**Background**

Analytical laboratories need two grades of water all day: purified water for rinsing and ultrapure water for analysis. Benches are full, and carrying canisters from a central plant contaminates the water. We want a floor-standing water purification system that turns tap water into both grades. It is rolled to its place, stands between benches, and is rolled out for service.

**Goals**

- Make at least 50 L/h of purified water at 25 °C.
- Dispense either grade at 1.5 L/min or more, the ultrapure at 18 MΩ·cm, into a vessel held by a standing user. Outlets 850 to 1,100 mm above the floor.
- Laboratory staff change filters and purification media without tools and without emptying them first. Rarer jobs may need one common spanner.
- Any door opens with 40 N or less.
- A leak inside is caught and stops the system. No mains part lies below water.
- Parts and assembly cost no more than 3,000 euros.

**Constraints**

- 400 systems a year.
- Parked, with its connections, it fits a bay 550 mm wide, 750 mm deep and 1,350 mm high.
- Ready for use it weighs no more than 110 kg.
- It stands on a 10° slope without tipping, whichever way its wheels point. It should also bear a sideways push at the top edge of 20% of its own weight.
- Feed: tap water at 1 to 4 bar and 5 to 45 °C, through 3/8 inch (9.53 mm) tube. Drain: 1/4 inch (6.35 mm) tube.
- The laboratory supplies a 40 L pressure tank, which stands beside the system on 1/4 inch tube and is filled to 2.5 bar.
- Supply: 220 V, 50 Hz, through a detachable lead with an IEC C13 connector.
- The outside is wiped daily with 70% ethanol.

## Design

**What the water asks for**

Making 50 L/h is only 0.83 L/min, while a user wants 1.5 L/min. So production and dispensing run separately, with the tank between them.

Resin alone could purify tap water, but it would be spent quickly on the full salt load. Reverse osmosis (RO) takes out most of the salt first, and resin only polishes. A 3013 membrane element is rated at 63 L/h. It needs about 7 bar, so a booster pump follows the sediment and carbon filters. A regulator holds the feed to 2 bar and the pump's bypass limits its rise to 6 bar, so the membrane housing must bear 8 bar.

A second pump draws from the tank. Rinsing water leaves before the resin. The rest passes one mixed-bed column, a UV chamber and a second column, which takes up what the lamp has broken down. On standby the water circulates. In 3/8 inch tube with a 6.4 mm bore, 1.5 L/min runs at 25 cm³/s / 0.32 cm² = 0.8 m/s.

**Two bays, back to back**

The system is rolled out for service, so its sides can be doors. A partition along the middle puts four columns on the right and pumps, valves, membrane and lamp on the left. Columns and plumbing each get a door of their own.

The alternative is one front door. Four 90 mm columns at 105 mm spacing take 405 mm, which fits across the front, but they would then hide the plumbing. The door would also have to carry the control head with its tubes and wires.

Mains parts lie in a steel tray with its underside at 1,085 mm, above all the tubes and closed by the top cap. Placed at the bottom they would lower the centre of gravity, but every leak would run onto them. Each bay has a drip pan with a leak sensor, and the inlet and tank valves close without power.

**Keeping a tall box upright**

The casters sit at 490 x 360 mm. Stems 210 mm from the centre line would support more, but a brake pedal turned sideways would then reach about 300 mm and foul the bay. The drip pans bend in round the rear casters' nuts. Each wheel trails 25 mm behind its stem, so in the worst position it supports only 180 - 25 = 155 mm from the centre line. On a 10° slope the cabinet tips only with its centre of gravity above 155 / tan 10° = 879 mm. The pumps and filled columns all lie below 800 mm.

The sideways push is harder. With 87 kg, 853 N x 155 / 1,200 gives about 110 N, and 20% of the weight is 171 N. That needs support 240 mm out. Even a cabinet filling the 550 mm bay, with stems equally far from its edge, would reach only 180 mm. I keep the body at 500 mm, so it needs screw feet with stiff pads reaching 250 mm out, let down from the front when parked, as the benches close off the sides: 853 x 250 / 1,200 = 178 N. Their ground clearance for rolling has to be tested, and the centre of gravity measured: it may lie only 10 mm off the centre line.

**A frame that finds its own place**

The base is 4 mm steel plate, because the casters bend it. Rear panel, bulkhead, partition and tray are 2 mm sheet, located by pegs and tabs and welded into one frame. Front shell and doors are 1.2 mm. Making these skins 2 mm thick would add about 12 kg.

At 400 a year, laser cutting and bending need no special tools. The doors are punched, which suits their 234 equal vent holes. These processes ask for common bend radii, reliefs at corners and holes clear of bends.

Each door wraps round the rear corner and swings to 120° on outside hinges. Two 15 N magnetic catches hold it near top and bottom. At the grip it lets go at 2 x 15 x 473 / 458 = 31 N.

**Columns that pull out full**

Ordinary filter housings with screwed bowls are cheap, but they usually need a wrench and are opened full of water. Here each column is a sealed polypropylene (PP) vessel with both ports in its cap. Two 14 mm spigots slide into O-rings in a dock bar, squeezed about 20%. Two knurled nuts hold each column.

The column hangs from its cap, and a slotted eye guides the foot. Over 40 °C, PP grows about 0.00015 x 621 mm x 40 = 3.7 mm between the posts. The slot gives (16 - 8) / 2 = 4 mm either way.

Prefilter tubes are 457 mm long and resin tubes 410 mm. The 47 mm difference keeps either kind off the other's lower post. At 4 bar the 4 mm wall carries 0.4 x 82 / 8 = 4.1 MPa. That is just over what PP is allowed at 45 °C, so tubes, caps and feet need 5 mm walls: 0.4 x 80 / 10 = 3.2 MPa.

All four columns share one cap and one foot, so 1,600 of each a year pay for injection moulds. The tubes are sawn from stock and butt-welded to them.

**Eight bar in plastic**

The RO housing is turned from PP, with a 78 mm bore and 100 mm outside. Stainless steel could be thinner, but would need welded ports and cost more. The 11 mm wall gives the G1/4 feed port its thread. Under the cap's O-ring groove only 6.05 mm is left, but there the water presses from both sides. The thinnest loaded wall is the 8.5 mm just below, with a mean stress of 0.8 x 78 / 17 = 3.7 MPa. PP pipe is allowed about 6 MPa at 20 °C but only about 4 MPa at 45 °C, which a 7 mm wall would miss with 4.5 MPa. To leave room for the thicker wall, the cap's thread is cut at the full 100 mm.

The UV chamber is stainless steel 316, since the lamp's light would attack PP. A quartz sleeve keeps the lamp dry. A switch in the left door's catch cuts the lamp.

**Head and cap**

The head is an ABS moulding, because it combines a sloping face, screw bosses and a lip over the cap. The outlets end 989 mm above the floor.

The cap is the largest plastic part. A mould for a plain 570 x 500 mm lid would be hard to repay, so it and the pans are vacuum formed over simple tools. Formed sheet has no bosses, so the cap's screws bite into glued battens. The cap is flame-retardant ABS, as it closes the mains tray.

**Bought parts**

Pumps, valves, sensors, push-fit fittings, casters, hinges, catches, screen, keys, lamp and power supply are catalogue goods. The casters are rated at 60 kg each, so two can carry the full 110 kg.

**Order of assembly**

1. Weld and coat the frame; fit casters, pans and ports.
2. Bolt on the dock bar, then fit plumbing, pumps and the two vessels.
3. Fit the electrics and harnesses.
4. Complete the head, screw it to the shell, and the shell to the frame.
5. Push in the long tubes.
6. Slide on the cap, plug in the columns, hang the doors and connect their earth wires; test for leaks and earthing.

**Check against the brief**

The model that follows lacks the screw feet, the membrane element of higher rating with its pull loop, the valves outside the cabinet, the head's tray and the columns' 5 mm walls; all hold up its release.

- Purified water, 50 L/h: missed with a full tank. At 1 bar feed, 0.5 + 6 - 2.5 = 4 bar gives 63 x 4 / 7 = 36 L/h; even the regulator's full 2 bar, without loss in the prefilters, would give only 49.5 L/h. An element of the same size, rated at 50 x 7 / 4 = 88 L/h or more, must be found and tested.
- 1.5 L/min and 18 MΩ·cm: to be tested.
- Outlet height: met, 989 mm.
- Filters and media without tools: met; the columns come out full after the power is off and pressure is let off. The limit of one spanner is missed: the membrane needs a 36 mm spanner, and probably pliers against its estimated 70 N pull, so the element needs a pull loop. How the loop holds on the closed end has to be worked out with the element that is found.
- Door force: met by calculation, 31 N.
- Leaks: missed in part. A leak ahead of the inlet or tank valve isn't shut off, and one in the head misses the pans; the rest is to be tested. Tap and tank each need a normally closed valve outside the cabinet, the head a tray draining into a pan. The valves' drive and leads, and the drain's way past the bulkhead, have to be worked out. Mains above water: met.
- Bay: met with the casters trailing forward, 500 x 655 x 1,212 mm, leaving 95 mm of depth for tubes and plug. They do so when it is rolled straight in. Rolling out turns them, and sideways a brake pedal reaches 180 + 90 = 270 mm from the centre line, inside the bay's 275 mm.
- Mass: met, 87 kg. Another 4.5 kg for water in prefilters and RO housing would still pass.
- 10° slope: met. Sideways push: missed, 110 N against 171 N. For the screw feet it has to be worked out how the rear pair is let down from the front.
- Feed range: to be tested, above all at 1 bar, where I estimate only 0.5 bar is left behind the prefilters, and at 45 °C, where PP creeps. There the columns as drawn miss, with 4.1 MPa against about 4 MPa, and need the 5 mm walls. The RO housing's 3.7 MPa is too near that rough limit to count as a pass: the allowed stress of its PP grade has to be confirmed, or the wall below the groove made thicker.
- Feed, drain, tank and mains connections: met.
- Ethanol on ABS and paint: to be tested.
- Cost: not costed. Sheet without special tools, formed lid and pans, turned PP and shared column mouldings serve it.

Two trade-offs remain. Columns are thrown away whole. The 0.2 mm edge breaks on the large panels cost a step: every blank is brushed before bending, as the edges would otherwise stay square and could cut.

design.py (build123d, millimetres) builds the pieces and their assembly, and ends with product, the parts list, where each made piece names the folder of its shop programs. Its other words: bodies: what moves as one, the first standing still; joins: how the copies of a body hold; joints: a tree, each at 0 in the pose drawn; after: joints that move first; holds_by: the pair that keeps a setting, or hand, or load; flexible: thin and springy; stops: copies that meet at the end of a range; followers: pushed along until they touch; springs: their two ends; order: each copy with the way it comes from, and how far; show: about six seconds of the product at work; comes_out: pulls right out; along: threaded on before the wire is fixed; in_place: wound, tied or threaded where it sits; yearly: how many are made in a year; spec: the ratings, loads, sizes and flows of such a product; turn: leaves its place by turning; harnesses: wires and cables with their ends, holds and runs, cut to length; fills: oil, gas, sand, potting or vacuum in a vessel, not drawn. Part 1 of 3:

FILE: design.py
"""Floor-standing ultrapure water system: prefilters, one RO stage, resin and UV polishing in a steel cabinet."""
from collections import namedtuple
from math import cos, radians, sin, sqrt, tan

from build123d import *


# Cabinet: the front is +x, the plumbing bay -y, the column bay +y
HEIGHT, FRONT, SIDE, CORNER = 1212, 285, 250, 55
REAR = -FRONT
BASE_Z, BASE_T, FRAME_T, SKIN_T, FLANGE = 78, 4, 2, 1.2, 20
FLOOR, FRAME_TOP = BASE_Z + BASE_T, 1176
BACK = REAR + FRAME_T
RELIEF = 6  # flanges stop so far short of a corner
EDGE_BREAK = 0.2  # on the cut edges of the outer panels
REAR_HALF, BULK_X, BULK_HALF = 162, 190, 226
PEG_W, PEG_HOLE, PEG_X, PEG_Y, TAB_W, TAB_Y = 5, 5.6, (-200, 110), 200, 20, 100  # they locate the frame's sheets for welding
REAR_TOP, GASKET, REAR_VENT_Z = 1173, (15, 300, 6), 1050  # foam on the rear panel's top flange, squeezed by a third under the cap
HAND_HOLE, HAND_Z, DRIVER_HOLE = (100, 85), 968, 12  # in the bulkhead, to the outlets' elbows and the head's screws
PAN_X, PAN_Y, PAN_H, PAN_T, PAN_CORNER, PAN_HOLLOW = (-278, 185), (-230, -2), 25, 2, 90, 48  # a drip pan in each bay
SHELL_X, SHELL_FLANGE = BULK_X + FRAME_T, 45
TRAY_Z, TRAY_HALF, TRAY_WING, WING_X = 1085, 137, 40, -258
TRAY_FLOOR = TRAY_Z + FRAME_T
CAP_Z, CAP_TOP, CAP_T, CAP_R, CAP_DRAFT = 1177, 1200, 4, 10, 3  # the skirt leans for the forming tool
BATTEN, BATTEN_X, BATTEN_Y, BATTEN_SCREWS = 20, (-260, 180), 162, (-200, 120)
DOOR_Z, DOOR_EDGE, DOOR_FLANGE = (85, CAP_Z - 2), 165, 15
DOOR_MID = sum(DOOR_Z) / 2
VENT_D, VENT_PITCH, VENT_ROW, VENT_ROWS, VENT_FIRST = 4, 20.7, 18, 13, (-192, 110)
NOTCH_W, NOTCH_HALF, NOTCH_MOUTH = 27, 110, 126
GRIP_REACH, GRIP_DEEP, GRIP_T, GRIP_DRAFT, GRIP_GAP, GRIP_LIP = 45, 22, 2.5, 0.6, 3, 1.5 - NOTCH_W
HINGE_L, HINGE_D, HINGE_OFF, HINGE_LEAF, HINGE_SCREWS, DOOR_SWING = 68, 18, 11, 30, (21, 20), 120
HINGE_X, HINGE_Y, HINGE_Z = REAR - HINGE_OFF, (REAR_HALF + DOOR_EDGE) / 2, (DOOR_MID - 472, DOOR_MID + 472)
BAR_W, BAR_T, BAR_SPAN = 20, 6, (100, 520)  # spreads a hinge's load along the door
CATCH_Y, CATCH_Z, CATCH_SCREW = 212, (DOOR_MID - 420, DOOR_MID + 420), 19
SHELL_SCREWS = [(s * 216, z) for s in (-1, 1) for z in (DOOR_MID - 490, DOOR_MID + 150, DOOR_MID + 490)]
WHEEL_D, HUB_D, WHEEL_W, WHEEL_GAP, TRAIL = 75, 62, 17.5, 20, 25
CASTER_X, CASTER_Y, CASTER_NECK, BRAKE_AT, BRAKE_SWING = 245, 180, 7, Vector(47, 0, 59.5), 20  # turned sideways, the pedals stay inside the bay
CASTERS = [(CASTER_X, -CASTER_Y, 180), (-CASTER_X, -CASTER_Y, 90), (CASTER_X, CASTER_Y, 180), (-CASTER_X, CASTER_Y, 0)]  # x, y, the way the wheels trail
FOOT_T, GROMMET_HOLE, CLINCH_HOLE, CLINCH_ROOM, STANDOFF_HOLE = 6, 22, 5.4, 9, 4.2
LOCK_T, CASTER_WASHER, CASTER_STEM = 0.8, (30, 2.5), 20

# Control head
HEAD_W, HEAD_T, HEAD_R, HEAD_DRAFT, HEAD_LIP = 380, 3.5, 12, 1, 268
HEAD_Z, HEAD_KNEE, HEAD_TIP, HEAD_BROW = 1014, 318, (342, 1031), 306
SHUT_OFF = 4  # lean of the steps in the parting of the head's and the grip's mould
STRIP, STRIP_L, CAP_GAP = 6, HEAD_W - 2 * HEAD_T - 2, 2.5  # closes the head behind, above the cap
HEAD_BOSSES, BOSS_D, PILOT = [(y, z) for y in (-160, 160) for z in (1105, 1162)], 9.6, 3.9
WINDOW_HALF, WINDOW_Z = 148, (1020, 1162)  # in the shell, behind the head
SCREEN, SCREEN_BODY, SCREEN_UP = (186, 118), (166, 100), 104  # 7 inch
KEY_D, KEY_HOLE, KEY_Y, KEY_UP, KEY_TRAVEL = 16, 16.2, 115, 45, 1.5
NOZZLE_X, NOZZLE_Y, NOZZLE_HOLE, NOZZLE_NECK = 302, 135, 20.5, 12
OUTLET_Z, FILTER_D, FILTER_HOLE = 1046.4, 36, 44  # the RO tube and the final filter pass the bulkhead in line with their elbows

# Water fittings: G1/4 ports, 3/8 inch push-fit tube
G14, G14_PITCH, G14_DRILL, TUBE_D, TUBE_BORE, TUBE_R, TUBE_IN = 13.16, 1.337, 11.8, 9.53, 6.4, 40, 17
FIT_D, REACH, VALVE_REACH, FILTER_REACH, ELBOW_H, LINK_GAP, LONG_GAP, CLIP_OFF = 18, 28, 38, 55, 22, 14, 48, 24
VALVE_SCREW, VALVE_LIFT, VALVE_TOP, SWITCH_TOP, CELL_TOP, METER_TOP = 22, 2, 62, 48, 36, 24
COIL_TABS = Vector(0, 17.5, 52)
LANE_Y = FRAME_T - ELBOW_H  # the plane of the plumbing
STEP, LONG_STEP, VALVE_STEP = 2 * REACH + LINK_GAP, 2 * REACH + LONG_GAP, REACH + VALVE_REACH + LINK_GAP
PORT_Y, PORT_Z, PORT_OUT, PORT_IN, PORT_D, PORT_PITCH = (-140, -80, LANE_Y), 255, 28, 20, 20, 1.5  # feed, drain, tank
SPOT_D, RO_SPOT, UV_SPOT = 20, 1.2, 2.2  # flats on the round vessels, for the O-ring under a fitting

# Plug-in columns: sediment, carbon, and two of mixed-bed resin. Both ports lie in the cap, so that a column hangs free to grow and stays full when pulled
COLUMN_X, COLUMN_D, COLUMN_T, HIGH, DOME, SKIRT, DRAFT = (-205, -100, 5, 110), 90, 4, 740, 60, 10, 0.5
PREFILTER_L, COLUMN_L = 457, 410
COLUMN_BORE, RIM = COLUMN_D - 2 * COLUMN_T, DOME + SKIRT
COLUMN_IN, POST_OFF = -30, 24  # the inlet lies beside the outlet, and the post above, between the two
NECKS, NECK_UP = {0: (26, 18.2, RIM), COLUMN_IN: (18, 10, 45)}, 4  # outside, bore and length; their domes begin above the ports
STUB_D, CARTRIDGE = 25.4, (63, 508)  # the outlet's stub takes a 20 inch cartridge with a 120 inside O-ring
RISER, FRIT, FRIT_ON, FREEBOARD, COVER = (25, 2.5, 420), (35, 50), 15, 5, (85, 24, 10)  # the foam cover is squeezed between tube and riser
DOCK_L, DOCK_W, DOCK_T, DOCK_EDGE, DOCK_X = 380, 55, 30, 15, sum(COLUMN_X) / 4 + COLUMN_IN / 2
SOCKET_D, SOCKET_DEEP, SPIGOT_D, SPIGOT_IN, SEAL_D, SEAL_W, SEAL_AT = 14.5, 16, 14, 14, 18.1, 3.4, 5.7
POST_L, POST_HOLE, POST_TAP, LUG_D, WEB_T, STANDS_OFF = 100, 6.6, 15, 14, 3, 52
EYE_OFF, EYE_SLOT, EYE_W, FOOT_TAP = 60, (16, 8.6), 28, 12
DOCK_FACE = FRAME_T + DOCK_T
COLUMN_Y = DOCK_FACE + STANDS_OFF
FOOT_POST = [(12, FRAME_T - COLUMN_Y), (12, -2), (8, -2), (8, 2.5), (4.6, 2.5), (4.6, 4.5), (6, 4.5), (6, 16.3), (4.6, 17)]  # the nut seats on the step, clear of the eye
FOOT_Z = [HIGH - RIM - length - SKIRT for length in (PREFILTER_L, PREFILTER_L, COLUMN_L, COLUMN_L)]
DOCK_PORTS, DOCK_POSTS = [x + dx for x in COLUMN_X for dx in (COLUMN_IN, 0)], [x + COLUMN_IN / 2 for x in COLUMN_X]

# RO housing for a 3013 element; outlines are (diameter, z)
RO_D, RO_BORE, RO_BASE_H, RO_L, RO_FEED, RO_CONC, RO_THREAD, RO_PITCH = 100, 78, 25, 360, 309, 26, 100, 3
RO_OFF, UV_OFF, CLAMP_SCREW, CLAMP_EAR, CLAMP_LUG = 25, 10, 15, 9, 3.5
RO_X, RO_Y, RO_Z = BULK_X - RO_D / 2 - RO_OFF, -165, 255
RO_TOP, RO_STEM, RO_SEAT, RO_GROOVE, RO_SCREWED = RO_Z + RO_BASE_H + RO_L, 17.2, 14, (90.1, -7.5, -3.5), (-32, -12)
RO_BASE = [(RO_D, 0), (RO_D, RO_BASE_H), (RO_BORE - 0.2, RO_BASE_H), (RO_BORE - 0.2, 35)]
RO_BARREL = [(RO_D, -RO_L), (RO_D, -38), (95, -38), (95, RO_SCREWED[0]), (RO_THREAD, RO_SCREWED[0]), (RO_THREAD, -15), (95, RO_SCREWED[1]), (95, -1), (93, 0)]
RO_CAP = [(114, -34), (116, -33), (116, 15), (110, 18)]
RO_CAP_ROOM = [(102, -34), (RO_THREAD, -33), (RO_THREAD, -17), (101, -17), (101, -11), (97, -11), (95.2, -9), (95.2, 0)]
RO_HEX, RO_HEX_TOP = 36, 32  # on the cap, for a spanner
RO_PIN = (20, 36)  # under the cap, it keeps the element in its socket
RO_CLAMPS = (RO_Z + 60, RO_Z + 230)

# UV chamber for a 212 mm T5 lamp in a 23 mm sleeve
UV_D, UV_T, UV_SPAN, UV_END, UV_BORE, UV_NECK, UV_THREAD, UV_PITCH = 50, 1.5, 200, 15, 30, 35, 36, 1.5
UV_X, UV_Y, UV_Z, UV_FLOOR = BULK_X - UV_D / 2 - UV_OFF, -70, 450, -9
SLEEVE_D, SLEEVE_L, SLEEVE_PROUD, SLEEVE_HOLE, LAMP_REST = 23, 256, 12, 23.6, (16, 2, 33)  # the sleeve stands proud for the fingers
SLEEVE_LEAD, SLEEVE_TAPER, SLEEVE_ROUND = 2.2, 15, 0.3  # the open end is tapered and fire-polished, so that neither end can cut the O-ring
SLEEVE_RIM = [(SLEEVE_D / 2, SLEEVE_L - SLEEVE_LEAD), (SLEEVE_D / 2 - SLEEVE_LEAD * tan(radians(SLEEVE_TAPER)), SLEEVE_L)]
UV_TOP, UV_SPIGOT, UV_GROOVE = UV_Z + UV_SPAN + UV_NECK + SLEEVE_PROUD, UV_D - 2 * UV_T - 0.2, (28, 26, 30)
UV_FOOT = [(UV_D - 2, -UV_END), (UV_D, 1 - UV_END), (UV_D, UV_END), (UV_SPIGOT, UV_END), (UV_SPIGOT, UV_END + 3)]
UV_HEAD = [(UV_SPIGOT, -UV_END - 3), (UV_SPIGOT, -UV_END), (UV_D, -UV_END), (UV_D, 17), (33.6, 17), (33.6, 20), (UV_THREAD, 20), (UV_THREAD, UV_NECK - 1.2), (33.6, UV_NECK)]
GLAND = [(45, -26), (46, -25.5), (46, 6), (44, 7)]
GLAND_ROOM, GLAND_HOLE = [(37, -26), (UV_THREAD, -25.5), (UV_THREAD, -15), (37, -15), (37, -SLEEVE_PROUD), (30, -SLEEVE_PROUD), (30, 0)], 19.5  # its step seats on the head's neck, and its ceiling holds the sleeve's rim
SLEEVE_MOUTH = [(SLEEVE_HOLE, UV_NECK - 0.8), (SLEEVE_HOLE + 1, UV_NECK)]
UV_SEAT = (14, 1.4)  # recess for the ring that the sleeve stands on
UV_CLAMPS = (UV_Z + 65, UV_Z + 150)
NOZZLE, NOZZLE_TAP, NOZZLE_BORE = [(10, -25), (20, -17), (26, -15), (26, -11), (30, -10), (30, -0.5), (29, 0)], 11, 6
NOZZLE_STEM = [(17.6, 0), (17.6, 2.5), (PORT_D, 2.5), (PORT_D, NOZZLE_NECK - 1), (PORT_D - 2, NOZZLE_NECK)]

# Pumps and electrics
PUMP_X, PUMP_Y, PUMP_PORT, PUMP_H, PUMP_AXIS, PUMP_L = (-10, -130), -205, 28, 124, 55, 160  # booster, loop
PUMP_SCREWS, MOUNT = [(x, y) for x in (-48, 48) for y in (35, 115)], (15, 20)
MOUNTS, PAN_FLOOR = [(x + u, PUMP_Y + v) for x in PUMP_X for u, v in PUMP_SCREWS], FLOOR + PAN_T
LEAK_AT, LEAK = [(-215, -40), (-150, 45)], (30, 12)
INLET_Y, INLET_Z, INLET_CUT, INLET_SCREW = 70, 1132, (28, 48), 20
PSU_AT, PSU, PSU_SCREWS = (-70, 72), (215, 115, 30), [(x, y) for x in (-75, 75) for y in (-25, 25)]
BALLAST_AT, BALLAST, BALLAST_SCREW = (115, 90), (80, 40, 28), 47
BOARD_AT, BOARD, BOARD_T, STANDOFF = (-10, -85), (170, 90), 1.6, 10
BOARD_HOLES = [(x, y) for x in (-80, 0, 80) for y in (-40, 40)]
COILS = ("INLET", "DIVERT", "TANK", "RO", "UP", "LOOP", "FLUSH")
CELL_PINS = {c: [f"{c}_CELL", "DRIVE_B", f"{c}_NTC", "GND"] for c in ("FEED", "RO", "UP")}
BOARD_PINS = {"J1": ["VIN", "GND"], "J2": ["PUMPS", "BOOST", "PUMPS", "CIRC"], "J3": [net for coil in COILS for net in ("+24V", coil)],
              "J4": ["LOW", "GND", "HIGH", "GND", *CELL_PINS["FEED"]], "J5": ["+5V", "FLOW", "GND", *CELL_PINS["UP"], *CELL_PINS["RO"]],
              "J6": ["+24V", "GND", "TX", "RX", "KEY_RO", "GND", "KEY_UP", "GND"], "J7": ["+24V", "UV"], "J8": ["+5V", "LEAK", "GND"] * 2}
EARTH_AT, DOOR_STUD, FLANGE_STUD, UV_STUD, UV_BOND = (-235, -30), (182, DOOR_MID - 70), (REAR + 12, DOOR_MID + 70), (UV_Y + 20, UV_Z - 90), (20, 9)
LAMP_L, LAMP_TOP, PLUG_TOP, LAMP_PINS = 212, -5, 25, [(x * 6.35 / 2, y * 7.92 / 2) for x in (-1, 1) for y in (-1, 1)]  # G10q
REAR_TRUNK, POWER_TRUNK, FRONT_TRUNK, TRUNK_Y, TIE_HOLE, TIE_SPAN = -150, -52, 145, -16, 4.5, 10
TIES = {REAR_TRUNK: (1010, 920, 800, 690, 570, 430, 280, 205), POWER_TRUNK: (1010, 930, 820, 690, 600, 530, 420, 290, 210), FRONT_TRUNK: (990, 850, 700, 570, 470, 365)}
TRAY_GROMMETS = [*[(x, TRUNK_Y) for x in TIES], (UV_X, UV_Y), (UV_X, UV_Y - 48)]
BULK_GROMMETS = [(-NOZZLE_Y, OUTLET_Z), (-45, 1135)]  # RO tube, wires to the head
WALL_GROMMETS = [(COLUMN_X[2], 1053), (REAR_TRUNK, 135)]  # UP tube, wires to a leak sensor

# What the hand feels in the bought catches, keys, mains switch and casters
MAGNET, MAGNET_X, MAGNET_SUNK, CATCH_NOSE = (10, 3), -13, 0.1, CATCH_Y + SKIN_T - SIDE  # the steel door lands on the catch's nose, just clear of the magnet
Spring, SHEAR_MODULUS = namedtuple("Spring", "wire outer coils free fitted"), 81500
KEY_SPRING, ROCKER_SPRING, BRAKE_SPRING = Spring(0.5, 6, 5, 12.5, 10), Spring(0.5, 4, 8, 13.5, 10), Spring(2, 12, 7, 28.5, 23)
KEY_FOOT = -8
KEY_SEAT = KEY_FOOT - KEY_SPRING.fitted
ROCKER_TILT, ROCKER_HALF, ROCKER_UNDER, ROCKER_STEM, ROCKER_PIN = 12, 9.8, 3, (6, 11), 5  # the pin is the plunger's straight length
BLADE, BLADE_DEEP, BLADE_SLOPE = (12, 4, 0.8), 13, 10  # its ridge lies under the rocker's pivot
ROCKER_REACH = (BLADE_DEEP * cos(radians(BLADE_SLOPE)) - ROCKER_SPRING.outer / 2) / cos(radians(ROCKER_TILT + BLADE_SLOPE))  # pivot to the centre of the plunger's tip
ROCKER_LIFT, ROCKER_SEAT = ROCKER_REACH + ROCKER_SPRING.outer / 2 - BLADE_DEEP, ROCKER_SPRING.fitted + ROCKER_PIN - ROCKER_REACH
CAM_ARM, CAM_R, CAM_LEAN, SLIDER_R, SLIDER_Z = 18, 3, 20, 4, (-8, 2)  # the slider's way leans past the axle
CAM_OFF = CAM_ARM * sin(radians(BRAKE_SWING / 2))
SLIDER_REACH = sqrt(CAM_ARM ** 2 - CAM_OFF ** 2) + sqrt((CAM_R + SLIDER_R) ** 2 - CAM_OFF ** 2)  # pivot to the centre of the slider's ridge
SLIDER_LIFT, BRAKE_SEAT = CAM_ARM + CAM_R + SLIDER_R - SLIDER_REACH, SLIDER_Z[0] - SLIDER_REACH - BRAKE_SPRING.fitted

X, Y, Z = Vector(1, 0, 0), Vector(0, 1, 0), Vector(0, 0, 1)


def at(point, z_dir=Z, x_dir=None):
    return Plane(origin=point, x_dir=x_dir, z_dir=z_dir).location


def on_wall(x, z, flow, side=-Y):
    return at((x, LANE_Y, z), side, flow)


def on_dock(x, leg=X):
    return at((x, FRAME_T, HIGH), -Y, leg)


# Where the water parts sit, in the order of flow
A_IN, A_OUT, B_IN, B_OUT, D_IN, D_OUT, C_IN, C_OUT = DOCK_PORTS
RO_ROW, DIVERT_X, RO_LANE, TANK_LANE = PORT_Z + STEP, -15, 50, REAR + PORT_IN + LONG_GAP + REACH
DRAIN_ROW, DRAW_Z, TOP_FIT, BRANCH_Z, LOOP_Z = RO_ROW - 2 * VALVE_STEP, RO_ROW + STEP + 2 * VALVE_STEP, HIGH - STEP, HIGH - LONG_STEP, HIGH + 2 * STEP
RELIEF_Z, PERMEATE_X, LOOP_IN, SPLAY = BRANCH_Z - 2 * STEP, DIVERT_X + 2 * STEP, PUMP_X[1] - PUMP_PORT, X * tan(radians(10))
RO_FOOT, RELIEF_BOW, CONC_BOW = Vector(RO_X, RO_Y, RO_Z), (DIVERT_X - STEP, -70, RO_ROW), (168, -97, RO_Z - ELBOW_H)
NOZZLE_AT = [Pos(FRONT, 0, HEAD_Z) * Rot(0, -HEAD_DRAFT, 0) * Pos(NOZZLE_X - FRONT, s * NOZZLE_Y) for s in (-1, 1)]  # RO, UP
HEAD_BROW_Z = HEIGHT - (HEAD_BROW - HEAD_LIP) * tan(radians(HEAD_DRAFT))
HEAD_FACE = Plane((HEAD_TIP[0], 0, HEAD_TIP[1]), Y, (HEAD_BROW_Z - HEAD_TIP[1], 0, HEAD_TIP[0] - HEAD_BROW))
KEY_AT = [HEAD_FACE.location * Pos(s * KEY_Y, KEY_UP) for s in (-1, 1)]
PLACES = {
    "Feed port": [at((REAR, PORT_Y[0], PORT_Z), X)],
    "Small port": [at((REAR, y, PORT_Z), X) for y in PORT_Y[1:]],
    "Elbow": [on_dock(A_IN, -Z), on_dock(A_OUT, Z - SPLAY), on_dock(B_IN, Z + SPLAY), on_dock(B_OUT, -Z), on_dock(C_IN, -Z), on_dock(C_OUT, -Z), on_dock(D_OUT, Z),
              at(RO_FOOT + (RO_SPOT - RO_D / 2, 0, RO_BASE_H + RO_FEED), -X, -Z), at(RO_FOOT, -Z, (PERMEATE_X - RO_X, LANE_Y - RO_Y, 0)),
              at(RO_FOOT + X * RO_CONC, -Z, (CONC_BOW[0] - RO_X - RO_CONC, CONC_BOW[1] - RO_Y, 0)), *[p * at(Z * NOZZLE_NECK, Z, -X) for p in NOZZLE_AT]],
    "Steel elbow": [at((UV_X - UV_D / 2 + UV_SPOT, UV_Y, z), -X, Z) for z in (UV_Z, UV_Z + UV_SPAN)],  # they face the lamp
    "Connector": [on_dock(D_IN)],
    "Regulator": [on_wall(A_IN, TOP_FIT, Z)],
    "Pressure switch": [on_wall(B_OUT, TOP_FIT, -Z), on_wall(TANK_LANE, RO_ROW + STEP, Z)],  # low, high
    "Cell": [on_wall(B_OUT, TOP_FIT - STEP, -Z), on_wall(DIVERT_X + STEP, RO_ROW, -X), on_wall(D_OUT, HIGH + STEP, Z)],  # feed, RO, UP
    # Inlet, divert, tank: without power the first and the last shut all four columns off from the mains and the tank
    "Valve": [on_wall(A_IN, TOP_FIT - VALVE_STEP, Z), on_wall(DIVERT_X, RO_ROW - VALVE_STEP, -Z), on_wall(TANK_LANE, DRAW_Z - VALVE_STEP, Z)],
    "Pure valve": [on_wall(RO_LANE, LOOP_Z, Z), on_wall(D_OUT, LOOP_Z + VALVE_STEP, Z), on_wall(D_OUT - REACH - LONG_GAP - VALVE_REACH, LOOP_Z, -X)],  # RO, UP, loop
    "Flush valve": [on_wall(DIVERT_X + VALVE_STEP, DRAIN_ROW, -X)],
    "Check valve": [on_wall(DIVERT_X - STEP, RO_ROW, -X), on_wall(TANK_LANE, DRAW_Z + STEP, -Z)],  # to the tank, from the loop
    "Relief valve": [on_wall(C_IN - STEP, RELIEF_Z, -X)],  # from behind the loop pump to the drain
    "Flow meter": [on_wall(C_IN, BRANCH_Z - STEP, Z)],
    "Final filter": [NOZZLE_AT[1] * Pos(-REACH - LINK_GAP - FILTER_REACH, 0, NOZZLE_NECK + ELBOW_H)],
    "Tee": [on_wall(DIVERT_X, RO_ROW, -X, -Z), on_wall(DIVERT_X, DRAIN_ROW, -X, Z), on_wall(TANK_LANE, RO_ROW, Z, X), on_wall(TANK_LANE, DRAW_Z, Z, (LOOP_IN - TANK_LANE, PUMP_Y - LANE_Y, 0)),
            on_wall(C_IN, BRANCH_Z, Z, -X), on_wall(D_OUT, LOOP_Z, Z, -X), on_wall(C_IN, RELIEF_Z, Z, -X), on_wall(DIVERT_X - STEP, DRAIN_ROW, -X, (0, RELIEF_BOW[1] - LANE_Y, RO_ROW - DRAIN_ROW))],
    "Union elbow": [on_wall(TANK_LANE, PORT_Z, -X, Z), on_wall(PERMEATE_X, RO_ROW, -X, -Z), on_wall(C_IN - STEP, BRANCH_Z, X, Z)],
    "Pump": [Pos(x, PUMP_Y, PAN_FLOOR + MOUNT[1]) for x in PUMP_X],
}
REACHES = {**dict.fromkeys(("Regulator", "Pressure switch", "Cell", "Check valve", "Relief valve", "Flow meter", "Tee", "Union elbow"), REACH),
           **dict.fromkeys(("Valve", "Pure valve", "Flush valve"), VALVE_REACH), "Final filter": FILTER_REACH}
MOUTHS = {"Feed port": {"out": Z * PORT_IN}, "Small port": {"out": Z * PORT_IN}, "Connector": {"out": Z * REACH},
          **dict.fromkeys(("Elbow", "Steel elbow"), {"out": X * REACH + Z * ELBOW_H}), "Pump": {"in": Z * PUMP_H - X * PUMP_PORT, "out": Z * PUMP_H + X * PUMP_PORT},
          **{kind: {"in": -X * r, "out": X * r, "side": Z * r} for kind, r in REACHES.items()}}
# Straight links, each from a part that is there to the next one
LINKS = [("Elbow-1.out", "Regulator-1.out"), ("Regulator-1.in", "Valve-1.out"), ("Elbow-4.out", "Pressure switch-1.in"), ("Pressure switch-1.out", "Cell-1.in"),
         ("Small port-2.out", "Union elbow-1.out"), ("Union elbow-1.side", "Tee-3.in"), ("Tee-3.out", "Pressure switch-2.in"), ("Pressure switch-2.out", "Valve-3.in"),
         ("Valve-3.out", "Tee-4.in"), ("Tee-4.out", "Check valve-2.out"), ("Tee-3.side", "Check valve-1.out"), ("Check valve-1.in", "Tee-1.out"), ("Tee-1.in", "Cell-2.out"),
         ("Cell-2.in", "Union elbow-2.out"), ("Tee-1.side", "Valve-2.in"), ("Valve-2.out", "Tee-2.side"), ("Tee-2.in", "Flush valve-1.out"), ("Tee-2.out", "Tee-8.in"),
         ("Elbow-5.out", "Tee-5.out"), ("Tee-5.side", "Union elbow-3.out"), ("Tee-5.in", "Flow meter-1.out"), ("Flow meter-1.in", "Tee-7.out"), ("Tee-7.side", "Relief valve-1.in"),
         ("Elbow-7.out", "Cell-3.in"), ("Cell-3.out", "Tee-6.in"), ("Tee-6.out", "Pure valve-2.in"), ("Tee-6.side", "Pure valve-3.in"), ("Elbow-12.out", "Final filter-1.out")]
# Long tubes: from, corners, to; each runs straight for two diameters outside its collets
TUBES = {
    "Feed tube": ("Feed port-1.out", 62, (-203, PORT_Y[0], 350), -70, "Valve-1.in"),
    "Carbon tube": ("Elbow-2.out", 70, -70, "Elbow-3.out"),
    "Suction tube": ("Cell-1.out", 65, -190, "Pump-1.in"),
    "Pressure tube": ("Pump-1.out", 180, -85, "Elbow-8.out"),
    "Permeate tube": ("Elbow-9.out", (PERMEATE_X, LANE_Y, RO_Z - ELBOW_H), "Union elbow-2.side"),
    "Concentrate tube": ("Elbow-10.out", CONC_BOW, -65, "Flush valve-1.in"),
    "Drain tube": ("Tee-8.out", 46, -46, "Small port-1.out"),
    "Loop suction tube": ("Tee-4.side", (LOOP_IN, PUMP_Y, DRAW_Z), "Pump-2.in"),
    "Loop pressure tube": ("Pump-2.out", 110, -72, "Tee-7.in"),
    "Relief tube": ("Relief valve-1.out", 67, RELIEF_BOW, "Tee-8.side"),
    "RO branch tube": ("Union elbow-3.side", 35, -93, "Pure valve-1.in"),
    "RO outlet tube": ("Pure valve-1.out", 65, -145, "Elbow-11.out"),
    "UV inlet tube": ("Elbow-6.out", 125, -40, "Steel elbow-1.out"),
    "UV outlet tube": ("Steel elbow-2.out", 62, -70, "Connector-1.out"),
    "Filter tube": ("Pure valve-2.out", 66, -144, "Final filter-1.in"),
    "Return tube": ("Pure valve-3.out", 70, (TANK_LANE, -85, 760), -40, "Check valve-2.in"),
}
CLIPPED = {"Feed tube": "Valve-1.in", "Suction tube": "Cell-1.out", "Loop pressure tube": "Tee-7.in", "RO branch tube": "Pure valve-1.in", "RO outlet tube": "Pure valve-1.out", "UV inlet tube": "Elbow-6.out"}
VALVES = {"inlet valve": "Valve-1", "divert valve": "Valve-2", "tank valve": "Valve-3", "RO valve": "Pure valve-1", "UP valve": "Pure valve-2", "loop valve": "Pure valve-3", "flush valve": "Flush valve-1"}
SCREWED = ["Pressure switch-1", "Pressure switch-2", *VALVES.values()]


def place(copy):
    kind, number = copy.rsplit("-", 1)
    return PLACES[kind][int(number) - 1]


def mouth(port):
    """A push-fit mouth and the way that a tube leaves it."""
    copy, name = port.split(".")
    local = MOUTHS[copy.rsplit("-", 1)[0]][name]
    way = {"Elbow": X, "Steel elbow": X, "Pump": Z}.get(copy.rsplit("-", 1)[0], local.normalized())
    point = (place(copy) * Pos(local)).position
    return point, (place(copy) * Pos(local + way)).position - point


WALL_SCREWS = [(place(c) * Pos(0, s * VALVE_SCREW, 0)).position for c in SCREWED for s in (-1, 1)]
LINKED = {kind: [(a, b) for a, b in LINKS if round((mouth(a)[0] - mouth(b)[0]).length) == gap] for kind, gap in (("Link tube", LINK_GAP), ("Long link", LONG_GAP))}
CLIPS = [point + way * CLIP_OFF for point, way in map(mouth, CLIPPED.values())]
POSTS = [*[(x, HIGH + POST_OFF) for x in DOCK_POSTS], *[(x, z - EYE_OFF) for x, z in zip(COLUMN_X, FOOT_Z)]]  # upper, lower
BASE_PEGS = [*[(x, FRAME_T / 2) for x in PEG_X], *[(BULK_X + FRAME_T / 2, s * PEG_Y) for s in (-1, 1)]]
TRAY_PEGS = [(s * TAB_Y, TRAY_Z + FRAME_T / 2) for s in (-1, 1)]
HINGE_HOLES = [z + s * HINGE_SCREWS[1] for z in HINGE_Z for s in (-1, 1)]
CATCH_SCREWS = [(s * CATCH_Y, z + k * CATCH_SCREW) for s in (-1, 1) for z in CATCH_Z for k in (-1, 1)]
VESSELS = [(RO_X, RO_Y, RO_D, RO_CLAMPS), (UV_X, UV_Y, UV_D, UV_CLAMPS)]
SADDLE_SCREWS = [(y, z + k * CLAMP_SCREW) for _, y, _, heights in VESSELS for z in heights for k in (-1, 1)]
HINGE_NUTS = [(s * (HINGE_Y - HINGE_SCREWS[0]), z) for s in (-1, 1) for z in HINGE_HOLES]
BALLAST_SCREWS, INLET_SCREWS = [(BALLAST_AT[0] + s * BALLAST_SCREW, BALLAST_AT[1]) for s in (-1, 1)], [(INLET_Y + s * INLET_SCREW, INLET_Z) for s in (-1, 1)]
# Clinch nuts and earth studs, by the sheet that they are pressed into
CLINCHED = {"Partition-1": [at((p.X, FRAME_T, p.Z), Y) for p in WALL_SCREWS], "Rear panel-1": [at((BACK, *p), X) for p in HINGE_NUTS],
            "Bulkhead-1": [at((SHELL_X, *p), X) for p in CATCH_SCREWS + SADDLE_SCREWS], "Tray-1": [at((*p, TRAY_Z), -Z) for p in BALLAST_SCREWS],
            "Front shell-1": [at((SHELL_X + SKIN_T, *p), X) for p in SHELL_SCREWS]}
STUDS = [("Tray-1", FRAME_T, Pos(*EARTH_AT, TRAY_Z)), ("Bulkhead-1", FRAME_T, at((SHELL_X, *UV_STUD), -X)),
         *[("Rear panel-1", FRAME_T, at((FLANGE_STUD[0], s * (REAR_HALF - FRAME_T), FLANGE_STUD[1]), Y * s)) for s in (-1, 1)],
         *[(door, SKIN_T, at((REAR, s * DOOR_STUD[0], DOOR_STUD[1]), X)) for s, door in ((-1, "Left door-1"), (1, "Right door-1"))]]
BOND_AT = at((UV_X, UV_Y + UV_BOND[0], UV_Z - UV_END), -Z)
VENTS = [(VENT_FIRST[0] + (k + row % 2 / 2) * VENT_PITCH, VENT_FIRST[1] + row * VENT_PITCH / 2) for row in range(VENT_ROWS) for k in range(VENT_ROW)]


def rod(d, start, end):
    way = Vector(end) - Vector(start)
    return Solid.make_cylinder(d / 2, way.length, Plane(start, z_dir=way))


def block(low, high):
    return Solid.make_box(*(Vector(high) - Vector(low)), Plane(low))


def turned(*outline):
    """A round body about z, from its (diameter, z) outline."""
    with BuildPart() as part:
        with BuildSketch(Plane.XZ):
            Polygon((0, outline[0][1]), *[(d / 2, z) for d, z in outline], (0, outline[-1][1]), align=None)
        revolve(axis=Axis.Z)
    return part.part


def folded(plane, span, t, points, radii=None):
    """Bent sheet: its outer face runs through the points, with the metal on the left."""
    with BuildPart() as part:
        with BuildSketch(plane.offset(span[0])):
            with BuildLine():
                FilletPolyline(*points, radius=radii or 2 * t)
                offset(amount=t, side=Side.LEFT)
            make_face()
        extrude(amount=span[1] - span[0], dir=plane.z_dir)
    return part.part


def deburred(panel, edge, above=0, mouths=()):
    """Breaks the long cut edges on both faces, and the mouths of holes that a hand meets; the blank is brushed before it is bent."""
    rim = [e for e in panel.edges() if e.length > FLANGE + 1 and not e.is_closed and e.center().Z > above]
    return panel.chamfer(edge, None, [*rim, *mouths]) if edge else panel


def holes(plane, d, points, deep=4):
    return [rod(d, plane.from_local_coords((u, v, -deep)), plane.from_local_coords((u, v, deep))) for u, v in points]


def cut(*solids):
    add(list(solids), mode=Mode.SUBTRACT)


ACROSS = Plane((0, 0, 0), X, -Y)  # x and z on the partition


# ---- Frame and skins
def make_base(edge=EDGE_BREAK):
    with BuildPart() as part:
        with BuildSketch(Plane.XY.offset(BASE_Z)):
            RectangleRounded(2 * FRONT, 2 * SIDE, CORNER)
            for d, points in ((10.5, [c[:2] for c in CASTERS]), (4, MOUNTS), (PEG_HOLE, BASE_PEGS)):
                with Locations(*points):
                    Circle(d / 2, mode=Mode.SUBTRACT)
            with Locations((REAR, -TAB_Y), (REAR, TAB_Y)):
                Rectangle(2 * FRAME_T, TAB_W + 0.2, mode=Mode.SUBTRACT)
        extrude(amount=BASE_T)
    return deburred(part.part, edge)


def make_rear_panel(edge=EDGE_BREAK):
    face = Plane.YZ.offset(REAR)
    with BuildPart() as part:
        add(folded(Plane.XY, (FLOOR, REAR_TOP - RELIEF), FRAME_T, [(REAR + FLANGE, REAR_HALF), (REAR, REAR_HALF), (REAR, -REAR_HALF), (REAR + FLANGE, -REAR_HALF)]))
        add(folded(Plane.XZ, (RELIEF - REAR_HALF, REAR_HALF - RELIEF), FRAME_T, [(REAR + FLANGE, REAR_TOP), (REAR, REAR_TOP), (REAR, FLOOR)]))
        add([block((REAR, y - TAB_W / 2, BASE_Z), (BACK, y + TAB_W / 2, FLOOR)) for y in (-TAB_Y, TAB_Y)])
        cut(*holes(face, CLINCH_HOLE, HINGE_NUTS), *holes(ACROSS, 5, [FLANGE_STUD], REAR_HALF), *holes(face, PEG_HOLE, TRAY_PEGS),
            *holes(face, PORT_D + 0.5, [(y, PORT_Z) for y in PORT_Y]), *holes(face, STANDOFF_HOLE, INLET_SCREWS))
        with BuildSketch(face):  # power inlet, and vents that open into the wet bays, below the mains tray
            with Locations((INLET_Y, INLET_Z)):
                Rectangle(*INLET_CUT)
            with Locations((-80, REAR_VENT_Z), (80, REAR_VENT_Z)), GridLocations(10, 0, 10, 1):
                SlotOverall(40, 3.5, rotation=90)
        extrude(amount=FRAME_T, mode=Mode.SUBTRACT)
    return deburred(part.part, edge, FLOOR + 1)  # its foot is welded


def make_bulkhead():
    face = Plane.YZ.offset(BULK_X)
    with BuildPart() as part:
        add(block((BULK_X, -BULK_HALF, FLOOR + 2 * FRAME_T), (SHELL_X, BULK_HALF, FRAME_TOP)))
        add(folded(Plane.XZ, (-180, 180), FRAME_T, [(BULK_X, FLOOR + FLANGE), (BULK_X, FLOOR), (BULK_X + FLANGE, FLOOR)]))
        add([block((BULK_X, y - PEG_W / 2, BASE_Z + 1), (SHELL_X, y + PEG_W / 2, FLOOR + FLANGE)) for y in (-PEG_Y, PEG_Y)])
        cut(*holes(face, CLINCH_HOLE, CATCH_SCREWS + SADDLE_SCREWS), *holes(face, 5, [UV_STUD]), *holes(face, 4.5, SHELL_SCREWS), *holes(face, GROMMET_HOLE, BULK_GROMMETS),
            *holes(face, FILTER_HOLE, [(NOZZLE_Y, OUTLET_Z)]), *holes(face, DRIVER_HOLE, HEAD_BOSSES), *holes(face, PEG_HOLE, TRAY_PEGS))
        with BuildSketch(face), Locations((-NOZZLE_Y, HAND_Z), (NOZZLE_Y, HAND_Z)):
            RectangleRounded(*HAND_HOLE, 15)
        extrude(amount=FRAME_T, mode=Mode.SUBTRACT)
    return part.part


def make_partition():
    with BuildPart() as part:
        add(folded(Plane.XY, (FLOOR + RELIEF, TRAY_Z - RELIEF), FRAME_T, [(BACK, FLANGE), (BACK, 0), (BULK_X, 0), (BULK_X, FLANGE)]))
        add(folded(Plane.YZ, (BACK + RELIEF, BULK_X - RELIEF), FRAME_T, [(FLANGE, TRAY_Z), (0, TRAY_Z), (0, FLOOR)]))
        add([block((x - PEG_W / 2, 0, BASE_Z + 1), (x + PEG_W / 2, FRAME_T, FLOOR)) for x in PEG_X])
        cut(*holes(ACROSS, 24, [(x, HIGH) for x in DOCK_PORTS]), *holes(ACROSS, POST_HOLE, POSTS), *holes(ACROSS, GROMMET_HOLE, WALL_GROMMETS),
            *holes(ACROSS, CLINCH_HOLE, [(p.X, p.Z) for p in WALL_SCREWS]), *holes(ACROSS, TIE_HOLE, [(p.X, p.Z) for p in CLIPS]),
            *holes(ACROSS, TIE_HOLE, [(x + s * TIE_SPAN / 2, z) for x in TIES for z in TIES[x] for s in (-1, 1)]))
    return part.part


def make_tray():  # closed by the cap, it keeps the mains above the water
    floor, wing, t = Plane.XY.offset(TRAY_Z), TRAY_HALF + TRAY_WING, FRAME_T
    trough = [(-TRAY_HALF, TRAY_Z), (TRAY_HALF, TRAY_Z)]
    with BuildPart() as part:
        add(folded(Plane.YZ, (BACK, BULK_X), t, [(-TRAY_HALF, REAR_TOP - 2 * t), *trough, (TRAY_HALF, REAR_TOP - 2 * t)]))
        add(folded(Plane.YZ, (WING_X, BULK_X), t, [(-wing, FRAME_TOP - t), (-TRAY_HALF, FRAME_TOP - t), *trough, (TRAY_HALF, FRAME_TOP - t), (wing, FRAME_TOP - t)], [t, 2 * t, 2 * t, t]))
        add([block((REAR, y - PEG_W / 2, TRAY_Z), (SHELL_X, y + PEG_W / 2, TRAY_FLOOR)) for y, _ in TRAY_PEGS])
        cut(*holes(floor, GROMMET_HOLE, TRAY_GROMMETS), *holes(floor, STANDOFF_HOLE, [(BOARD_AT[0] + x, BOARD_AT[1] + y) for x, y in BOARD_HOLES]),
            *holes(floor, 4.5, [(PSU_AT[0] + x, PSU_AT[1] + y) for x, y in PSU_SCREWS]), *holes(floor, 5, [EARTH_AT]),
            *holes(floor, CLINCH_HOLE, BALLAST_SCREWS),
            *holes(Plane.XY.offset(FRAME_TOP), 6, [(x, s * BATTEN_Y) for x in BATTEN_SCREWS for s in (-1, 1)]))
        with BuildSketch(ACROSS), Locations((PSU_AT[0], INLET_Z)), GridLocations(10, 0, 24, 1):
            SlotOverall(40, 3.5, rotation=90)
        extrude(amount=TRAY_HALF, both=True, mode=Mode.SUBTRACT)
    return part.part


def pan_body(inset, above=0):
    """The rear outer corner is cut off, and hollowed round the caster's nut."""
    (x0, x1), (y0, y1), lean = PAN_X, PAN_Y, tan(radians(CAP_DRAFT))
    with BuildPart() as part:
        with BuildSketch(Plane.XY.offset(PAN_H + above)) as rim:
            Polygon((x0, y1), (x0, y0 + PAN_CORNER), (x0 + PAN_CORNER, y0), (x1, y0), (x1, y1), align=None)
            fillet(rim.vertices(), 12)
            offset(amount=above * tan(radians(CAP_DRAFT)) - inset)
        extrude(amount=PAN_H + above - inset, dir=-Z, taper=CAP_DRAFT)
        fillet(part.edges().group_by(Axis.Z)[0], 6 - inset)
        cut(Pos(-CASTER_X, -CASTER_Y) * turned((PAN_HOLLOW + 2 * (inset + (PAN_H + 1) * lean), -1), (PAN_HOLLOW + 2 * (inset - (above + 1) * lean), PAN_H + above + 1)))
    return part.part


def make_pump_pan():  # the rubber mounts shut its holes
    with BuildPart() as part:
        add(pan_body(0))
        cut(pan_body(PAN_T), *holes(Plane.XY, 4.5, MOUNTS))
    return part.part


def make_column_pan():
    return mirror(pan_body(0) - pan_body(PAN_T), Plane.XZ)


def make_front_shell(edge=EDGE_BREAK):
    lip, r = SIDE - SHELL_FLANGE, 2 * SKIN_T
    with BuildPart() as part:
        add(folded(Plane.XY, (FLOOR, FRAME_TOP), SKIN_T, [(SHELL_X, -lip), (SHELL_X, -SIDE), (FRONT, -SIDE), (FRONT, SIDE), (SHELL_X, SIDE), (SHELL_X, lip)], [r, CORNER, CORNER, r]))
        cut(*holes(Plane.YZ.offset(SHELL_X), CLINCH_HOLE, SHELL_SCREWS), *holes(Plane.YZ.offset(SHELL_X), CLINCH_ROOM, CATCH_SCREWS), *holes(Plane.YZ.offset(FRONT), 5.5, HEAD_BOSSES))
        with BuildSketch(Plane.YZ.offset(FRONT)), Locations((0, sum(WINDOW_Z) / 2)):
            RectangleRounded(2 * WINDOW_HALF, WINDOW_Z[1] - WINDOW_Z[0], 8)
        extrude(amount=-SKIN_T, mode=Mode.SUBTRACT)
    return deburred(part.part, edge)


def make_left_door(edge=EDGE_BREAK):
    r, lip, (low, high) = 2 * SKIN_T, DOOR_FLANGE - SIDE, DOOR_Z
    with BuildPart() as part:
        add(folded(Plane.XY, (low + r, high - r), SKIN_T, [(REAR, -DOOR_EDGE), (REAR, -SIDE), (BULK_X, -SIDE), (BULK_X, lip)], [CORNER, r]))
        add(folded(Plane.YZ, (REAR + CORNER + RELIEF, BULK_X - RELIEF), SKIN_T, [(lip, high), (-SIDE, high), (-SIDE, low), (lip, low)]))
        with BuildSketch(ACROSS.offset(SIDE)), Locations((BULK_X, DOOR_MID)):
            half = [(-NOTCH_W, NOTCH_HALF), (-GRIP_GAP - 1, NOTCH_MOUTH), (1, NOTCH_MOUTH)]
            Polygon(*[(x, -z) for x, z in half], *half[::-1], align=None)
        extrude(amount=-DOOR_FLANGE, mode=Mode.SUBTRACT)
        cut(*holes(ACROSS.offset(SIDE), VENT_D, VENTS), *holes(Plane.YZ.offset(REAR), 4.5, [(-HINGE_Y - HINGE_SCREWS[0], z) for z in HINGE_HOLES]),
            *holes(Plane.YZ.offset(REAR), 5, [(-DOOR_STUD[0], DOOR_STUD[1])]))
    return deburred(part.part, edge, mouths=part.edges().filter_by(lambda e: e.is_closed).group_by(Axis.Y)[0])


def make_right_door(edge=EDGE_BREAK):
    return mirror(make_left_door(edge), Plane.XZ)


def make_hinge_bar():
    with BuildPart() as part:
        add(block((0, -BAR_W / 2, BAR_SPAN[0]), (BAR_T, BAR_W / 2, BAR_SPAN[1])))
        cut(*holes(Plane.YZ, 4, [(0, z - DOOR_MID) for z in HINGE_HOLES[2:]], BAR_T))
    return part.part


def cap_body(inset, below=0):
    less = inset - below * tan(radians(CAP_DRAFT))
    with BuildPart() as part:
        with BuildSketch(Plane.XY.offset(CAP_Z - below)):
            RectangleRounded(2 * (FRONT - less), 2 * (SIDE - less), CORNER - less)
        extrude(amount=CAP_TOP - CAP_Z - inset + below, taper=CAP_DRAFT)
        fillet(part.edges().group_by(Axis.Z)[-1], CAP_R - inset)
    return part.part


def make_top_cap():
    with BuildPart() as part:
        add(cap_body(0))
        cut(cap_body(CAP_T))
    return part.part


def make_batten():
    with BuildPart() as part:
        add(block((BATTEN_X[0], -BATTEN / 2, 0), (BATTEN_X[1], BATTEN / 2, CAP_TOP - CAP_T - FRAME_TOP)))
        cut(*holes(Plane.XY, PILOT, [(x, 0) for x in BATTEN_SCREWS], BATTEN))
    return part.part


def grip_body(inset):
    """Along x from the door's edge, y into the cabinet; the pocket widens toward +x."""
    rows = [(inset - GRIP_REACH, NOTCH_HALF - 1), (-NOTCH_W, NOTCH_HALF), (-GRIP_GAP, NOTCH_MOUTH + 0.5)]
    with BuildPart() as part:
        for x, half in rows:
            lean = (-NOTCH_W - x) * tan(radians(GRIP_DRAFT))
            with BuildSketch(Plane.YZ.offset(x)), Locations((GRIP_DEEP / 2, 0)):
                Rectangle(GRIP_DEEP - 2 * (inset + lean), 2 * (half + GRIP_T - inset))
        loft(ruled=True)
        closed, *_, mouth = part.faces().sort_by(Axis.X)
        lengthwise = (part.edges() - closed.edges() - mouth.edges()).filter_by(lambda e: abs(e.tangent_at().X) > 0.5)
        fillet([*closed.edges(), *[e for e in lengthwise if inset or e.center().Y > GRIP_DEEP / 2]], 1.5 * GRIP_T - inset)  # the end walls stay flat where they are glued
    return part.part


def grip_window():
    """Opens the pocket to the outside; what is left of that wall is the finger's lip."""
    half = [(GRIP_LIP, NOTCH_HALF + (GRIP_LIP + NOTCH_W) * (NOTCH_MOUTH + 0.5 - NOTCH_HALF) / (NOTCH_W - GRIP_GAP)), (-GRIP_GAP, NOTCH_MOUTH + 0.5)]
    with BuildPart() as part:
        with BuildSketch(ACROSS):
            Polygon(*[(x, -z) for x, z in half], *half[::-1], align=None)
        extrude(amount=GRIP_DEEP / 2, both=True)
    return part.part


def make_grip():
    with BuildPart() as part:
        add(grip_body(0))
        cut(grip_body(GRIP_T), grip_window())
    return part.part


def head_body(inset):
    lean, rear = tan(radians(HEAD_DRAFT)), HEAD_LIP - 2 * inset
    side = [(rear, HEAD_Z + (rear - FRONT) * lean), (HEAD_KNEE, HEAD_Z + (HEAD_KNEE - FRONT) * lean), HEAD_TIP,
            (HEAD_BROW, HEAD_BROW_Z), (rear, HEIGHT + (HEAD_LIP - rear) * lean)]
    with BuildPart() as part:
        with BuildSketch(Plane.XZ):
            Polygon(*side, align=None)
            offset(amount=-inset)
        extrude(amount=HEAD_W, both=True)
        for s in (-1, 1):
            split(bisect_by=Plane((FRONT, s * (HEAD_W / 2 - inset), 0), z_dir=(lean, s, 0)), keep=Keep.BOTTOM)
        face = part.faces().sort_by(Axis((0, 0, 0), HEAD_FACE.z_dir))[-1]
        fillet([e for e in face.edges() if abs(e.center().Y) > 1], HEAD_R - inset)
        fillet(part.faces().sort_by(Axis.Z)[-1].edges().sort_by(Axis.X)[1:], 4.5 - inset)
        if inset:  # the inside corners of floor and chin
            fillet([e for e in part.edges() if e.center().X > FRONT and e.center().Z < HEAD_TIP[1] + HEAD_R], HEAD_T / 2)
    return part.part

def head_window():
    with BuildPart() as part:
        with BuildSketch(Plane.YZ.offset(HEAD_TIP[0])), Locations((0, HEAD_FACE.from_local_coords((0, SCREEN_UP)).Z)):
            RectangleRounded(SCREEN_BODY[0] + 5, SCREEN_BODY[1] + 3, 2)
        extrude(amount=FRONT + 5 - HEAD_TIP[0], taper=1)
    return part.part


def head_seat():
    """Room for the shell's face and the cap's edge, which the mould's parting follows; the lip's underside leans"""
    top, lean = CAP_TOP + CAP_GAP, tan(radians(SHUT_OFF))
    with BuildPart() as part:
        with BuildSketch(Plane.XZ) as side:
            Polygon((SHELL_X, 0), (FRONT, 0), (FRONT, top - CAP_R * lean), (SHELL_X, top + (FRONT - CAP_R - SHELL_X) * lean), align=None)
            fillet(side.vertices().group_by(Axis.X)[-1].sort_by(Axis.Y)[-1], CAP_R)
        extrude(amount=HEAD_W, both=True)
    return part.part


def head_moulding():
    with BuildPart() as part:
        add(head_body(0))
        cut(head_body(HEAD_T), head_seat())
        for y, z in HEAD_BOSSES:
            reach = HEAD_TIP[0] - (z - HEAD_TIP[1]) * HEAD_FACE.z_dir.Z / HEAD_FACE.z_dir.X - FRONT - HEAD_T
            grow = 2 * reach * tan(radians(0.5))
            add(at((FRONT, y, z), X) * (turned((BOSS_D, 0), (BOSS_D + grow, reach + 1.5)) - turned((PILOT, 0), (PILOT - grow, reach - 1))))
        cut(head_window())
    return part.part


def make_head():
    with BuildPart() as part:
        add(head_moulding())
        cut(*[p * rod(d, -Z * 5, Z * 5) for d, places in ((KEY_HOLE, KEY_AT), (NOZZLE_HOLE, NOZZLE_AT)) for p in places])
    return part.part


def make_strip():
    return block((0, -STRIP_L / 2, -STRIP), (STRIP, STRIP_L / 2, 0))


def make_nozzle():
    with BuildPart() as part:
        add(turned(*NOZZLE, *NOZZLE_STEM))
        cut(Pos(0, 0, NOZZLE_NECK) * turned((G14_DRILL, -NOZZLE_TAP - 3), (G14_DRILL, -NOZZLE_TAP), (G14, -NOZZLE_TAP), (G14, 0)), rod(NOZZLE_BORE, (0, 0, 0), Z * NOZZLE[0][1]))
    return part.part


# ---- Columns and their docks
def make_dock():
    groove = [(SOCKET_D, DOCK_T - SEAL_AT - SEAL_W / 2), (SEAL_D, DOCK_T - SEAL_AT - SEAL_W / 2), (SEAL_D, DOCK_T - SEAL_AT + SEAL_W / 2), (SOCKET_D, DOCK_T - SEAL_AT + SEAL_W / 2)]
    with BuildPart() as part:
        add(block((-DOCK_L / 2, -DOCK_EDGE, 0), (DOCK_L / 2, DOCK_W - DOCK_EDGE, DOCK_T)))
        with Locations(*[(DOCK_X - x, 0) for x in DOCK_PORTS]):
            cut(turned((G14, 0), (G14, DOCK_T - SOCKET_DEEP), (SOCKET_D, DOCK_T - SOCKET_DEEP), *groove, (SOCKET_D, DOCK_T - 1.5), (SOCKET_D + 3 * tan(radians(30)), DOCK_T)))
        with Locations(*[(DOCK_X - x, POST_OFF) for x in DOCK_POSTS]):
            cut(turned((6, 0), (6, POST_TAP), (POST_HOLE, POST_TAP), (POST_HOLE, DOCK_T)))
    return part.part


def drafted(d, length):
    return d + 2 * length * tan(radians(DRAFT))


def thimble(d, length, draft=False):
    """Half a ball, and under it a cylinder that may widen for its core."""
    with BuildPart() as part:
        with BuildSketch(Plane.XZ):
            with BuildLine():
                Polyline((0, d / 2), (0, -length), (drafted(d, length * draft) / 2, -length), (d / 2, 0))
                RadiusArc((d / 2, 0), (0, d / 2), -d / 2)
            make_face()
        revolve(axis=Axis.Z)
    return part.part


def column_cap_room():
    """What the core forms: the dome round the outlet's stub, and the bores of both necks."""
    with BuildPart() as part:
        add(Pos(0, 0, -DOME) * thimble(COLUMN_BORE, SKIRT, True))
        cut(turned((STUB_D, -RIM), (drafted(STUB_D, RIM), 0)))
        add([Pos(x, 0, NECK_UP) * thimble(bore, length + NECK_UP, True) for x, (_, bore, length) in NECKS.items()])
    return part.part


def make_column_cap():
    lug, reach = Vector(COLUMN_IN / 2, POST_OFF), STANDS_OFF + SPIGOT_IN
    with BuildPart() as part:
        add(Pos(0, 0, -DOME) * thimble(COLUMN_D, SKIRT))
        add([Pos(x, 0, NECK_UP) * thimble(d, length + NECK_UP) for x, (d, _, length) in NECKS.items()])
        with Locations(*[ACROSS.location * Pos(x, 0) for x in NECKS]):  # plain spigots, formed without a seam in one half of the mould
            add(turned((drafted(SPIGOT_D, reach - 2), 0), (SPIGOT_D, reach - 2), (SPIGOT_D - 1.4, reach)))
        add(ACROSS.location * Pos(lug) * turned((drafted(LUG_D, STANDS_OFF), 0), (LUG_D, STANDS_OFF)))
        for x in NECKS:  # a web from the lug to each spigot
            with BuildSketch(ACROSS):
                SlotCenterPoint((lug + X * x) / 2, lug, WEB_T)
            extrude(amount=STANDS_OFF - 1, taper=DRAFT)
        cut(column_cap_room(), ACROSS.location * Pos(lug) * turned((POST_HOLE, 0), (drafted(POST_HOLE, STANDS_OFF), STANDS_OFF)))
        with Locations(*[ACROSS.location * Pos(x, 0) for x in NECKS]):
            cut(turned((6.2, 0), (drafted(6.2, reach), reach)))
    return part.part


def make_column_foot():
    with BuildPart() as part:
        add(thimble(COLUMN_D, SKIRT))
        with BuildSketch(ACROSS):
            SlotCenterPoint((0, (EYE_OFF + EYE_W) / 2), (0, EYE_OFF), EYE_W)
            with Locations((0, EYE_OFF)):
                SlotOverall(*EYE_SLOT, rotation=90, mode=Mode.SUBTRACT)
        extrude(amount=COLUMN_T / 2, both=True)
        cut(thimble(COLUMN_BORE, SKIRT, True))
    return part.part


def make_foot_post():
    with BuildPart() as part:
        add(turned(*FOOT_POST))
        cut(Pos(0, 0, FOOT_POST[0][1]) * turned((6, 0), (6, FOOT_TAP), (5, FOOT_TAP), (5, FOOT_TAP + 4)))
    return part.part


def make_pipe(d, wall, length):
    with BuildPart() as part:
        with BuildSketch():
            Circle(d / 2)
            Circle(d / 2 - wall, mode=Mode.SUBTRACT)
        extrude(amount=length)
    return part.part


def make_column_tube():
    return make_pipe(COLUMN_D, COLUMN_T, COLUMN_L)


def make_prefilter_tube():
    return make_pipe(COLUMN_D, COLUMN_T, PREFILTER_L)


def make_riser():
    return make_pipe(*RISER)


# ---- RO housing and UV chamber
def side_port(d, spot):
    """G1/4 in the wall of a vessel, with its spot face."""
    return at((0, 0, 0), -X) * turned((G14, 0), (G14, d / 2 - spot), (SPOT_D, d / 2 - spot), (SPOT_D, d))


def make_ro_base():
    top = RO_BASE[-1][1]
    with BuildPart() as part:
        add(turned(*RO_BASE))
        cut(turned((G14, 0), (G14, RO_SEAT), (RO_STEM, RO_SEAT), (RO_STEM, top - 2), (RO_STEM + 2, top)),
            Pos(RO_CONC, 0) * turned((G14, 0), (G14, RO_SEAT), (G14_DRILL, RO_SEAT), (G14_DRILL, top)))
    return part.part
